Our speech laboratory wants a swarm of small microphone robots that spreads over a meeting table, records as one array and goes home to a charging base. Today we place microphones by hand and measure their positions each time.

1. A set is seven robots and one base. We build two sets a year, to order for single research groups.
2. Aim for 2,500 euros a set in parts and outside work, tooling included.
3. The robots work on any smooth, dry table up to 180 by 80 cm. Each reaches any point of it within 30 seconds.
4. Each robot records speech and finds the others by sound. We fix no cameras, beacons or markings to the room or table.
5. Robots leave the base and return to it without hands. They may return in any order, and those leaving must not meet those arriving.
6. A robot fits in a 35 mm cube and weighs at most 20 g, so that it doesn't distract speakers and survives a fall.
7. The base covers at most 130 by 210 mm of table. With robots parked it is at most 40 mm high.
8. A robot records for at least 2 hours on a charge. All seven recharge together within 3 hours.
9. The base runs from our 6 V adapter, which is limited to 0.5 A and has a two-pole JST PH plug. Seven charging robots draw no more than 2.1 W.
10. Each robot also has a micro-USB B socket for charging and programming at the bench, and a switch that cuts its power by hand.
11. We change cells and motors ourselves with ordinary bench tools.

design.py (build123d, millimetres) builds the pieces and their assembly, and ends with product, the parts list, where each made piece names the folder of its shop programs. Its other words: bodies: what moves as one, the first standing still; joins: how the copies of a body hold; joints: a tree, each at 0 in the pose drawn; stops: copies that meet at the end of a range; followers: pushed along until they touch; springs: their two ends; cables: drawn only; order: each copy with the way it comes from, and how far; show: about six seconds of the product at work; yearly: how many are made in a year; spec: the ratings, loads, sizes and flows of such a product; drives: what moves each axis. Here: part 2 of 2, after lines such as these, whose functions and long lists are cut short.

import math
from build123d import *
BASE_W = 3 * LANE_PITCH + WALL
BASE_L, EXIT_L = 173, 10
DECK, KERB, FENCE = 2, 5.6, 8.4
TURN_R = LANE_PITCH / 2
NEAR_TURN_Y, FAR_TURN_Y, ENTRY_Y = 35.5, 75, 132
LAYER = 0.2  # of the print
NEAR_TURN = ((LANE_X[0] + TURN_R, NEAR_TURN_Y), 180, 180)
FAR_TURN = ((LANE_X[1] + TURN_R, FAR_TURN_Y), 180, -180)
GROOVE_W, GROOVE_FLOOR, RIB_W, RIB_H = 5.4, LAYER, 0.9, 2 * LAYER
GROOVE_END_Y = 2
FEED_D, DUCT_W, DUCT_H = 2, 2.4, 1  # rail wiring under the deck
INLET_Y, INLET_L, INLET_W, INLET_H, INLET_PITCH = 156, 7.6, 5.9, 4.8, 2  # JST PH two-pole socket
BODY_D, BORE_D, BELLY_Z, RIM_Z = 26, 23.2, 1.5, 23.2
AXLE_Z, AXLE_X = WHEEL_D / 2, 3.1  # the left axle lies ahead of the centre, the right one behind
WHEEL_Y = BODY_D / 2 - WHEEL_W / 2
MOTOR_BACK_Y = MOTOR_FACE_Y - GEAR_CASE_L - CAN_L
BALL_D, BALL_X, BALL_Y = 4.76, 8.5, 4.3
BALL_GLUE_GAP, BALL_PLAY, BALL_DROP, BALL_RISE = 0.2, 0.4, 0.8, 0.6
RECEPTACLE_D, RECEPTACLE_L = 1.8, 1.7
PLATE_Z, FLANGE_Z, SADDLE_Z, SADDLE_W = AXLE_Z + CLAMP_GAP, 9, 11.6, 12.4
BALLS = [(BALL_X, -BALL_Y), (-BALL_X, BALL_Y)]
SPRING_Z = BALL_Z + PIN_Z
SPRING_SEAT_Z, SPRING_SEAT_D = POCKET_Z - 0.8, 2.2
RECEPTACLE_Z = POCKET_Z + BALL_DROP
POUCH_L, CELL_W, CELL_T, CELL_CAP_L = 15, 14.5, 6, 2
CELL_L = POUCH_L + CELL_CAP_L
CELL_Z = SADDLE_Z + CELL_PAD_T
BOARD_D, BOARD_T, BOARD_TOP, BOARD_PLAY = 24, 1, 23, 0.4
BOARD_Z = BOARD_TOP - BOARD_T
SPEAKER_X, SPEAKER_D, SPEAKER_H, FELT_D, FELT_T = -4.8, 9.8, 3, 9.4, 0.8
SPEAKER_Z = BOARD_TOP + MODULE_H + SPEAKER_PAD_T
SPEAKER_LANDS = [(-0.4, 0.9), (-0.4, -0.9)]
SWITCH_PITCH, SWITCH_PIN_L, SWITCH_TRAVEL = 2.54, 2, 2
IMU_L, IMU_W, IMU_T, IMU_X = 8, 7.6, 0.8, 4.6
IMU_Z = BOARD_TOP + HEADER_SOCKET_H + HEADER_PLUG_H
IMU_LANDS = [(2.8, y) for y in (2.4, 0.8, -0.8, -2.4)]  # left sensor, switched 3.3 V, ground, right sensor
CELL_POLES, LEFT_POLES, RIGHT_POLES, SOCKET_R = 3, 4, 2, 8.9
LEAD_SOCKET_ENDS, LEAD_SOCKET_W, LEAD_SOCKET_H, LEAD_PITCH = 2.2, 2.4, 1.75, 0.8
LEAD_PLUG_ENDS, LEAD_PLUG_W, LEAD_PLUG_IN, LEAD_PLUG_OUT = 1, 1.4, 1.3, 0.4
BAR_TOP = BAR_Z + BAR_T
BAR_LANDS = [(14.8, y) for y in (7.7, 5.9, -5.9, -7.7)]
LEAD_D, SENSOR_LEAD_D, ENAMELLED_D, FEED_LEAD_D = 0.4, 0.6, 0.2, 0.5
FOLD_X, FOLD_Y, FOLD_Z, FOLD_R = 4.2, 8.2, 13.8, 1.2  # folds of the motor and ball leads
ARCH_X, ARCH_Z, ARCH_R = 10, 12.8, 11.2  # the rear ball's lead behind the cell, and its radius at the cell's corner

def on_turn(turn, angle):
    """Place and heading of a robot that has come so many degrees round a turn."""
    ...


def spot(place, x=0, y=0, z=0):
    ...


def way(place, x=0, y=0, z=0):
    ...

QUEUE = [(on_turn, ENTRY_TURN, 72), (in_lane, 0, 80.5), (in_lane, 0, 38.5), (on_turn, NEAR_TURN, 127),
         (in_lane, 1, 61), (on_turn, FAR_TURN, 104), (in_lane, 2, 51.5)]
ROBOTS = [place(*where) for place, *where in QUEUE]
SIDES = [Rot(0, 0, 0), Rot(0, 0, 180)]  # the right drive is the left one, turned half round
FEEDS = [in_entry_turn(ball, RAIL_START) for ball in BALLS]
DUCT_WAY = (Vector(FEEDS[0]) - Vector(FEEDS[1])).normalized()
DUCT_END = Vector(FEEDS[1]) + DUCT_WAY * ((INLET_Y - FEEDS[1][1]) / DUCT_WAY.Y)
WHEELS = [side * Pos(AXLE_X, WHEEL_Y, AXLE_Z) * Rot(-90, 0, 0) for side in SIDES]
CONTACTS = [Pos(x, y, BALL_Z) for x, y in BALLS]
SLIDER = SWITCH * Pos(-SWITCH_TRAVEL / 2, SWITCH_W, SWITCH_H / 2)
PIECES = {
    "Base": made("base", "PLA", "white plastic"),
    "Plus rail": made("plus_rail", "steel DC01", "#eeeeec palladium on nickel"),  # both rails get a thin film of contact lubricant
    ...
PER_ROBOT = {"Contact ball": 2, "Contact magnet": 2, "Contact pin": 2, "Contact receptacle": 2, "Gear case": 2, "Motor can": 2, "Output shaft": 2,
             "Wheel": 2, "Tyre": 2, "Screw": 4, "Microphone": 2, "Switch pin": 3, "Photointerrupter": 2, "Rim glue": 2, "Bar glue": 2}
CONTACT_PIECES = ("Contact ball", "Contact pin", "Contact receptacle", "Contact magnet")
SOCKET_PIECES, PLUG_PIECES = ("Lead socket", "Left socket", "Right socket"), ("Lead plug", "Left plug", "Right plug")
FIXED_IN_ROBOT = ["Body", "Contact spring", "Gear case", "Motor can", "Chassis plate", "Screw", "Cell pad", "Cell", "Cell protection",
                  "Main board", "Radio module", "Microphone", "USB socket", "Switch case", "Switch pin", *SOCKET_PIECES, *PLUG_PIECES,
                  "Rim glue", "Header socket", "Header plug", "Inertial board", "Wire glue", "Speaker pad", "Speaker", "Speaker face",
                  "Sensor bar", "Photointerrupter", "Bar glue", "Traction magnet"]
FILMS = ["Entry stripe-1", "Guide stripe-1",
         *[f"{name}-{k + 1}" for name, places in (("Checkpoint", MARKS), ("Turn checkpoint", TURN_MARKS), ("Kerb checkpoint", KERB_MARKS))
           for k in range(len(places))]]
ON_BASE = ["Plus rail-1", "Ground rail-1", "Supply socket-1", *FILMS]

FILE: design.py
UP, DOWN = [0, 0, 1], [0, 0, -1]
HANDS = ("left", "right")


def copies(n, *names):
    """Names of the copies of these pieces in robot n."""
    return [f"{name}-{(n - 1) * count + k + 1}" for name in names for count in [PER_ROBOT.get(name, 1)] for k in range(count)]


def robot_joins(n):
    # The rim's lips take the push of a USB plug, and its notch clocks the main board. Two beads of hot-melt hold the board down;
    # they are warmed off when the cell or a motor is changed
    pairs = [("Cell pad", "Chassis plate", "glue"), ("Cell", "Cell pad", "glue"), ("Cell protection", "Cell", "glue"),
             ("Main board", "Body", "glue"), ("Rim glue", "Main board", "glue"), ("Rim glue", "Body", "glue"),
             ("Speaker pad", "Radio module", "glue"), ("Speaker", "Speaker pad", "glue"),
             ("Sensor bar", "Body", "glue"), ("Bar glue", "Sensor bar", "glue"), ("Bar glue", "Body", "glue"),
             ("Wire glue", "Inertial board", "glue"), ("Switch case", "Main board", "glue"), ("Traction magnet", "Body", "glue"),
             ("Header plug", "Inertial board", "solder"), ("Photointerrupter", "Sensor bar", "solder"), ("Gear case", "Chassis plate", "clamp"),
             *[(name, "Main board", "solder") for name in ("Radio module", "Microphone", "USB socket", "Switch pin", *SOCKET_PIECES, "Header socket")]]
    # Plugs and receptacles hold by their sprung contacts and pull off by hand, and the tyre holds by its stretch
    one_to_one = [*[(plug, socket, "press") for plug, socket in zip(PLUG_PIECES, SOCKET_PIECES)], ("Header plug", "Header socket", "press"),
                  ("Contact pin", "Contact ball", "solder"), ("Contact receptacle", "Contact pin", "press"), ("Tyre", "Wheel", "press"),
                  ("Wheel", "Output shaft", "glue")]
    return ([[copies(n, "Contact ball")[0], *copies(n, "Body"), "glue"]]
            + [[a, copies(n, host)[0], how] for name, host, how in pairs for a in copies(n, name)]
            + [[a, b, how] for first, second, how in one_to_one for a, b in zip(copies(n, first), copies(n, second))])


def robot_order(n, robot):
    put = lambda names, towards, travel: {"put": names, "from": towards, "travel": travel}
    own = lambda *names: copies(n, *names)
    side = lambda k, *names: [own(name)[k] for name in names]
    outward = [way(robot, 0, 1), way(robot, 0, -1)]
    wheels = [{"group": f"{hand} wheel {n}", "steps": [{"put": side(k, "Wheel")}, put(side(k, "Tyre"), outward[k], 4)]} for k, hand in enumerate(HANDS)]
    contact = lambda k: [{"put": side(k, "Contact ball")}, put(side(k, "Contact magnet"), UP, 5), put(side(k, "Contact pin"), UP, 4)]
    balls = [{"group": f"front ball {n}", "steps": contact(0)},
             {"group": f"rear ball {n}", "steps": [*contact(1), put(own("Contact spring"), UP, 8)]}]
    # Each gearmotor comes with its loom made up: plug and receptacles go ahead of it through its window. The three plugs
    # are pushed home on their slack leads while the main board is held over the rim
    top = {"group": f"top {n}", "steps": [
        {"put": own("Main board")}, put(own("Microphone", *SOCKET_PIECES), DOWN, 5),
        put(own("Radio module", "USB socket", "Header socket"), UP, 5), put(own("Switch case", "Switch pin", "Switch slider"), UP, 5),
        put(own("Speaker pad"), UP, 5), put(own("Speaker", "Speaker face"), UP, 5), put(own(*PLUG_PIECES), DOWN, 5)]}
    imu = {"group": f"inertial unit {n}", "steps": [{"put": own("Inertial board")}, put(own("Header plug"), DOWN, 5)]}
    bar = {"group": f"edge sensor {n}", "steps": [{"put": own("Sensor bar")}, put(own("Photointerrupter"), DOWN, 5)]}
    steps = [{"put": own("Body")}, put(own("Traction magnet"), DOWN, 4),
             *[put(side(k, "Gear case", "Motor can", "Output shaft"), outward[k], 24) for k in (0, 1)],
             put(own("Chassis plate"), UP, 20), put(own("Screw"), UP, 24),
             *[put([f"@{hand} wheel {n}"], outward[k], 5) for k, hand in enumerate(HANDS)],
             *[put(["@" + ball["group"]], DOWN, 12) for ball in balls], put(own("Contact receptacle"), UP, 16),
             put(own("Cell pad"), UP, 15), put(own("Cell", "Cell protection"), UP, 15),
             put([f"@top {n}"], UP, 8), put([f"@inertial unit {n}"], UP, 6), put([f"@edge sensor {n}"], way(robot, 1), 10),
             {"put": own("Rim glue", "Wire glue", "Bar glue"), "in_place": "poured"}]
    return [*wheels, *balls, top, imu, bar, {"group": f"robot {n}", "steps": steps}, put([f"@robot {n}"], UP, 35)]


def legs(n):
    """The stretch of track ahead of robot n: (kind of move, its length in mm or degrees, the turn)."""
    place, where, at = QUEUE[n - 1]
    if place is on_turn:
        return [("turn", abs(where[2]) - at, where), ("slide", LANE_RUN[n], None)]
    if where == 2:
        return [("slide", at + TABLE_RUN, None)]
    turn = (NEAR_TURN, FAR_TURN)[where]
    return [("slide", abs(turn[0][1] - at), None), ("turn", TURN_RUN[n], turn)]


def driven(n, distance):
    """Joint values of robot n after it has driven so far along the track."""
    values, rolled = {}, [0, 0]
    for kind, length, turn in legs(n):
        per_unit = math.radians(TURN_R) if turn else 1
        step = min(distance, length * per_unit)
        distance -= step
        values[f"travel {n}.{kind}"] = step / per_unit
        inner = math.copysign(WHEEL_Y / TURN_R, turn[2]) if turn else 0
        rolled = [rolled[0] + step * (1 - inner), rolled[1] + step * (1 + inner)]
    return {**values, **{f"{hand} wheel {n}": math.degrees(mm / AXLE_Z) for hand, mm in zip(HANDS, rolled)}}


def travel_joint(n, robot):
    """A robot only rests in the track."""
    joint = {"name": f"travel {n}", "type": "turn-slide", "on": "base", "moves": f"robot {n}", "lifts_off": True}
    if n == LEADER:
        return {**joint, "comes_out": True, "at": spot(robot, -DROP_ARM), "axis": way(robot, 1), "about": way(robot, 0, 1),
                "range": {"slide": [-BEHIND[n], legs(n)[0][1]], "turn": [0, DROP]}, "after": {f"travel {n}.slide": legs(n)[0][1]}}
    first, second = legs(n)
    turn = first[2] or second[2]
    hand = math.copysign(1, turn[2])
    lane = on_turn(turn, abs(turn[2])) if first[2] else robot
    ahead = {f"travel {k}.{kind}": length for k in range(n + 1, LEADER + 1) for kind, length, _ in legs(k)}
    return {**joint, "at": spot(robot, 0, hand * TURN_R), "axis": way(lane, 1), "about": [0, 0, hand],
            "range": {first[0]: [-BEHIND[n], first[1]], second[0]: [0, second[1]]}, "after": {**ahead, f"travel {n}.{first[0]}": first[1]}}


def robot_cables(n, robot):
    def cable(d, colour, *points, place=Pos(), start=f"robot {n}"):
        return {"d": d, "finish": colour, "through": [[f"robot {n}" if k else start, spot(robot * place, *p), way(robot * place, *along)]
                                                      for k, (p, along) in enumerate(points)]}

    plug_z, plug_y = BOARD_Z - LEAD_SOCKET_H - LEAD_PLUG_OUT, -SOCKET_R

    def folded(pole, poles, layer, hand=1):
        """Slack beside the cell, which lets the main board be lifted and unplugged."""
        x, y, r = (pole - (poles - 1) / 2) * LEAD_PITCH, -FOLD_Y - layer * (LEAD_D + 0.1), FOLD_R
        ahead, back, z, end, tip = (hand, 0, 0), (-hand, 0, 0), FOLD_Z, hand * FOLD_X, hand * (FOLD_X + r)
        return [((0, y, z), back), ((-end, y, z), back), ((-tip, y, z + r), UP), ((-end, y, z + 2 * r), ahead),
                ((end, y, z + 2 * r), ahead), ((tip, y, z + 3 * r), UP), ((end, y, z + 4 * r), back),
                ((x + hand * r, y, z + 4 * r), back), ((x, plug_y, plug_z), UP)]

    cables = []
    for side, poles in zip(SIDES, (LEFT_POLES, RIGHT_POLES)):
        for k, colour in enumerate(("red plastic", "blue plastic")):
            x = AXLE_X + k - 0.5
            cables.append(cable(LEAD_D, colour, ((x, MOTOR_BACK_Y, AXLE_Z + 1), (0, -1, 1)), ((x, plug_y, AXLE_Z + 3), UP),
                                ((x, plug_y, SADDLE_Z), UP), *folded(k + poles // 2 - 1, poles, k + 2), place=side))
    # The balls' leads run to the outer poles of the left plug; the rear one arches free over the screws' heads, so that its ball can move
    lead_z, inward = RECEPTACLE_Z + RECEPTACLE_L - LEAD_D, (0, -1, 0)
    rim, corner = RECEPTACLE_D / 2, ARCH_R / math.hypot(CELL_L, CELL_W)
    cables.append(cable(LEAD_D, "black plastic", ((-BALL_X - 0.6 * rim, BALL_Y - 0.8 * rim, lead_z), (-1, -1, 3)), ((-ARCH_X, 0, ARCH_Z), inward),
                        ((-corner * CELL_L, -corner * CELL_W, ARCH_Z), (CELL_W, -CELL_L, 0)),
                        ((-FOLD_X, -FOLD_Y - LEAD_D, FOLD_Z - LEAD_D), (4, 1, 1)), *folded(0, LEFT_POLES, 0, -1), start=f"rear contact {n}"))
    cables.append(cable(LEAD_D, "white plastic", ((BALL_X, -BALL_Y - RECEPTACLE_D / 2, lead_z), inward), ((SADDLE_W / 2, -FOLD_Y, CELL_Z), (-2, -1, 1)),
                        *folded(LEFT_POLES - 1, LEFT_POLES, 1)))
    over_cell = plug_z - FOLD_R
    for k, colour in enumerate(("red plastic", "yellow plastic", "black plastic")):
        y = (k - 1) * LEAD_PITCH
        cables.append(cable(LEAD_D, colour, ((-CELL_L / 2, y, over_cell - 2 * FOLD_R), (-1, 0, 0)),
                            ((-CELL_L / 2 - FOLD_R, y, over_cell - FOLD_R), UP), ((-CELL_L / 2, y, over_cell), (1, 0, 0)),
                            ((SOCKET_R - FOLD_R, y, over_cell), (1, 0, 0)), ((SOCKET_R, y, plug_z), UP)))
    for (x, y), colour in zip(SPEAKER_LANDS, ("red plastic", "black plastic")):
        cables.append(cable(LEAD_D, colour, ((x - 0.1, y, SPEAKER_Z + 1), DOWN), ((x + 0.3, 1.5 * y, BOARD_TOP + 2.5), DOWN), ((x, y, BOARD_TOP), DOWN)))
    looks = ((ENAMELLED_D, "copper"), (SENSOR_LEAD_D, "#e8482c plastic"), (SENSOR_LEAD_D, "black plastic"), (ENAMELLED_D, "copper"))
    for (x0, y0), (x1, y1), (d, colour) in zip(IMU_LANDS, BAR_LANDS, looks):
        cables.append(cable(d, colour, ((IMU_X + x0, y0, IMU_Z + IMU_T + d / 2), (1, 0, 0)), ((IMU_X + IMU_L / 2, y0, IMU_Z + IMU_T + d / 2), (1, 0, 0)),
                            ((BODY_D / 2 + 0.5, y0, BOARD_TOP), DOWN), ((BODY_D / 2, (y0 + y1) / 2, 14), (0, y1 - y0, -10)), ((x1, y1, BAR_TOP), DOWN)))
    return cables


def feed_cable(k, colour):
    """From the supply socket along the duct, in which it is tacked, and up to a rail."""
    beside, z = Vector(DUCT_WAY.Y, -DUCT_WAY.X) * (1.2 * k - 0.6), Vector(0, 0, DUCT_H / 2)
    feed = Vector(FEEDS[k]) + beside
    run = [((INLET_L, INLET_Y + (k - 0.5) * INLET_PITCH, LAYER + INLET_H / 2), (1, 0, 0)), (DUCT_END - DUCT_WAY * 3 + beside + z, -DUCT_WAY),
           (feed + DUCT_WAY * 1.7 + z, -DUCT_WAY), (feed + Vector(0, 0, DECK + GROOVE_FLOOR), UP)]
    return {"d": FEED_LEAD_D, "finish": colour, "through": [["base", list(p), list(along)] for p, along in run]}


NUMBERED = list(enumerate(ROBOTS, 1))
LEADER = len(ROBOTS)
LANE_RUN = {1: 48, 4: FAR_TURN_Y - NEAR_TURN_Y, 6: FAR_TURN_Y - GROOVE_END_Y}  # straight track after the turn, mm
TURN_RUN = {2: 55, 3: 180, 5: 180}  # degrees of the turn after the lane; robot 2 then meets robot 3
BEHIND = {1: 45, 2: 8.5, 3: 12, 4: 13, 5: 7, 6: 22, 7: 12}  # mm or degrees back until it bumps the robot behind
TABLE_RUN, DROP_ARM = 60, 200
DROP = math.degrees(math.asin(DECK / DROP_ARM))
QUEUE_STEP = 40
RATED_NM, STALL_NM, FREE_RPM = 0.0015, 0.00245, 1250

bodies, joints, drives, stops, followers, springs = {"base": ["Base-1", *ON_BASE]}, [], [], [], [], []
for n, robot in NUMBERED:
    front, rear = zip(*[copies(n, piece) for piece in CONTACT_PIECES])
    bodies[f"robot {n}"] = [*copies(n, *FIXED_IN_ROBOT), *front]
    joints.append(travel_joint(n, robot))
    name = f"rear contact {n}"
    bodies[name] = list(rear)
    joints.append({"name": name, "type": "slide", "on": f"robot {n}", "moves": name, "at": spot(robot * CONTACTS[1]), "axis": UP,
                   "range": [-BALL_DROP, BALL_RISE]})
    stops += [{"joint": name, "at": -BALL_DROP, "between": [rear[2], *copies(n, "Chassis plate")]},
              {"joint": name, "at": BALL_RISE, "between": [rear[0], *copies(n, "Body")]}]
    followers.append({"joint": name, "between": [rear[0], "Ground rail-1", "Base-1"], "toward": -1})
    springs.append({"copy": copies(n, "Contact spring")[0], "from": [name, spot(robot, *BALLS[1], SPRING_Z)],
                    "to": [f"robot {n}", spot(robot, *BALLS[1], SPRING_SEAT_Z)]})
    for k, hand in enumerate(HANDS):
        name = f"{hand} wheel {n}"
        bodies[name] = [copies(n, piece)[k] for piece in ("Output shaft", "Wheel", "Tyre")]
        joints.append({"name": name, "type": "hinge", "on": f"robot {n}", "moves": name, "at": spot(robot * WHEELS[k]), "axis": way(robot, 0, 1)})
        drives.append({"joint": name, "by": [copies(n, piece)[k] for piece in ("Gear case", "Output shaft")],
                       "rated": RATED_NM, "peak": STALL_NM, "speed": FREE_RPM * 6})
    bodies[f"slider {n}"] = copies(n, "Switch slider")
    pair = copies(n, "Switch slider", "Switch case")
    joints.append({"name": f"power {n}", "type": "slide", "on": f"robot {n}", "moves": f"slider {n}", "at": spot(robot * SLIDER),
                   "axis": way(robot, 1), "range": [0, SWITCH_TRAVEL], "holds_by": pair})
    stops += [{"joint": f"power {n}", "at": end, "between": pair} for end in (0, SWITCH_TRAVEL)]

exit_run = QUEUE[-1][2]
show = [{"move": driven(LEADER, exit_run + BALL_X), "seconds": 1.2, "steady": True},
        {"move": {**driven(LEADER, exit_run + BALL_X + EXIT_L + 3), f"travel {LEADER}.turn": DROP}, "seconds": 0.3, "steady": True},
        {"move": driven(LEADER, exit_run + TABLE_RUN), "seconds": 0.8, "steady": True}]
changes = sorted({length * (math.radians(TURN_R) if turn else 1) for n in range(1, LEADER) for _, length, turn in legs(n)[:1]})
marks = [0, *[s for s in changes if s < QUEUE_STEP], QUEUE_STEP]
show += [{"move": {name: value for n in range(1, LEADER) for name, value in driven(n, s1).items()}, "seconds": 3 * (s1 - s0) / QUEUE_STEP, "steady": True}
         for s0, s1 in zip(marks, marks[1:])]
show.append({"light": True, "seconds": 0.8})

product = {
    "name": "Seven microphone robots and their base",
    "yearly": 2,  # a university laboratory's prototype sets
    "pieces": PIECES,
    "bodies": bodies,
    "joins": [[name, "Base-1", "glue"] for name in ON_BASE] + [join for n, _ in NUMBERED for join in robot_joins(n)],
    "joints": joints,
    "drives": drives,
    "stops": stops,
    "followers": followers,
    "springs": springs,
    # Rails: 6 V, 0.315 A from an adapter limited to 0.5 A, by the base's socket and two feed wires; the front ball is plus, the rear one ground.
    # Charge: 5.2 V from the front ball behind its diode (or 4.7 V from USB) to the charger, trimmed to 45 mA by its setting resistor; both balls come by the
    # left, four-pole plug. The charger's status goes to the processor, which shuffles the robot if its contacts are open.
    # Cell: 3.7 V, 0.46 A peak, by its three-pole plug (plus, thermistor, minus); the slide switch cuts all that follows.
    # Switched 3.7 V: a DRV8837 for each motor by that side's plug, chopped to 3 V (0.2 A stalled, 0.16 A from the cell);
    # the MAX98357A for the speaker (0.3 W) by its two leads.
    # 3.3 V, 0.03 A at work, of the 0.35 A from the LM3670: radio module, microphones, lamp, and by the ten-way plug the gyroscope and accelerometer.
    # Parked and switched on, with sensors, drivers, amplifier and microphones off and the radio listening in short slots, a robot takes
    # about 1 mA: 44 mA fill the cell in 2.8 h, and the charger ends at its 3.4 mA.
    # There is no brake, encoder or fan: the drivers short the windings, and the inertial unit gives odometry.
    "cables": [feed_cable(0, "red plastic"), feed_cable(1, "black plastic"), *[cable for n, robot in NUMBERED for cable in robot_cables(n, robot)]],
    "order": [{"put": ["Base-1"]},
              {"put": ["Supply socket-1"], "from": [-1, 0, 0], "travel": 10},
              {"put": ["Plus rail-1", "Ground rail-1", *FILMS], "from": UP, "travel": 10},
              *[step for n, robot in NUMBERED for step in robot_order(n, robot)]],
    "show": show,
    "spec": {"size": [BASE_W, BASE_L + EXIT_L, DECK + SPEAKER_Z + SPEAKER_H], "grams": 160, "volts": 6, "watts": 1.89},
}
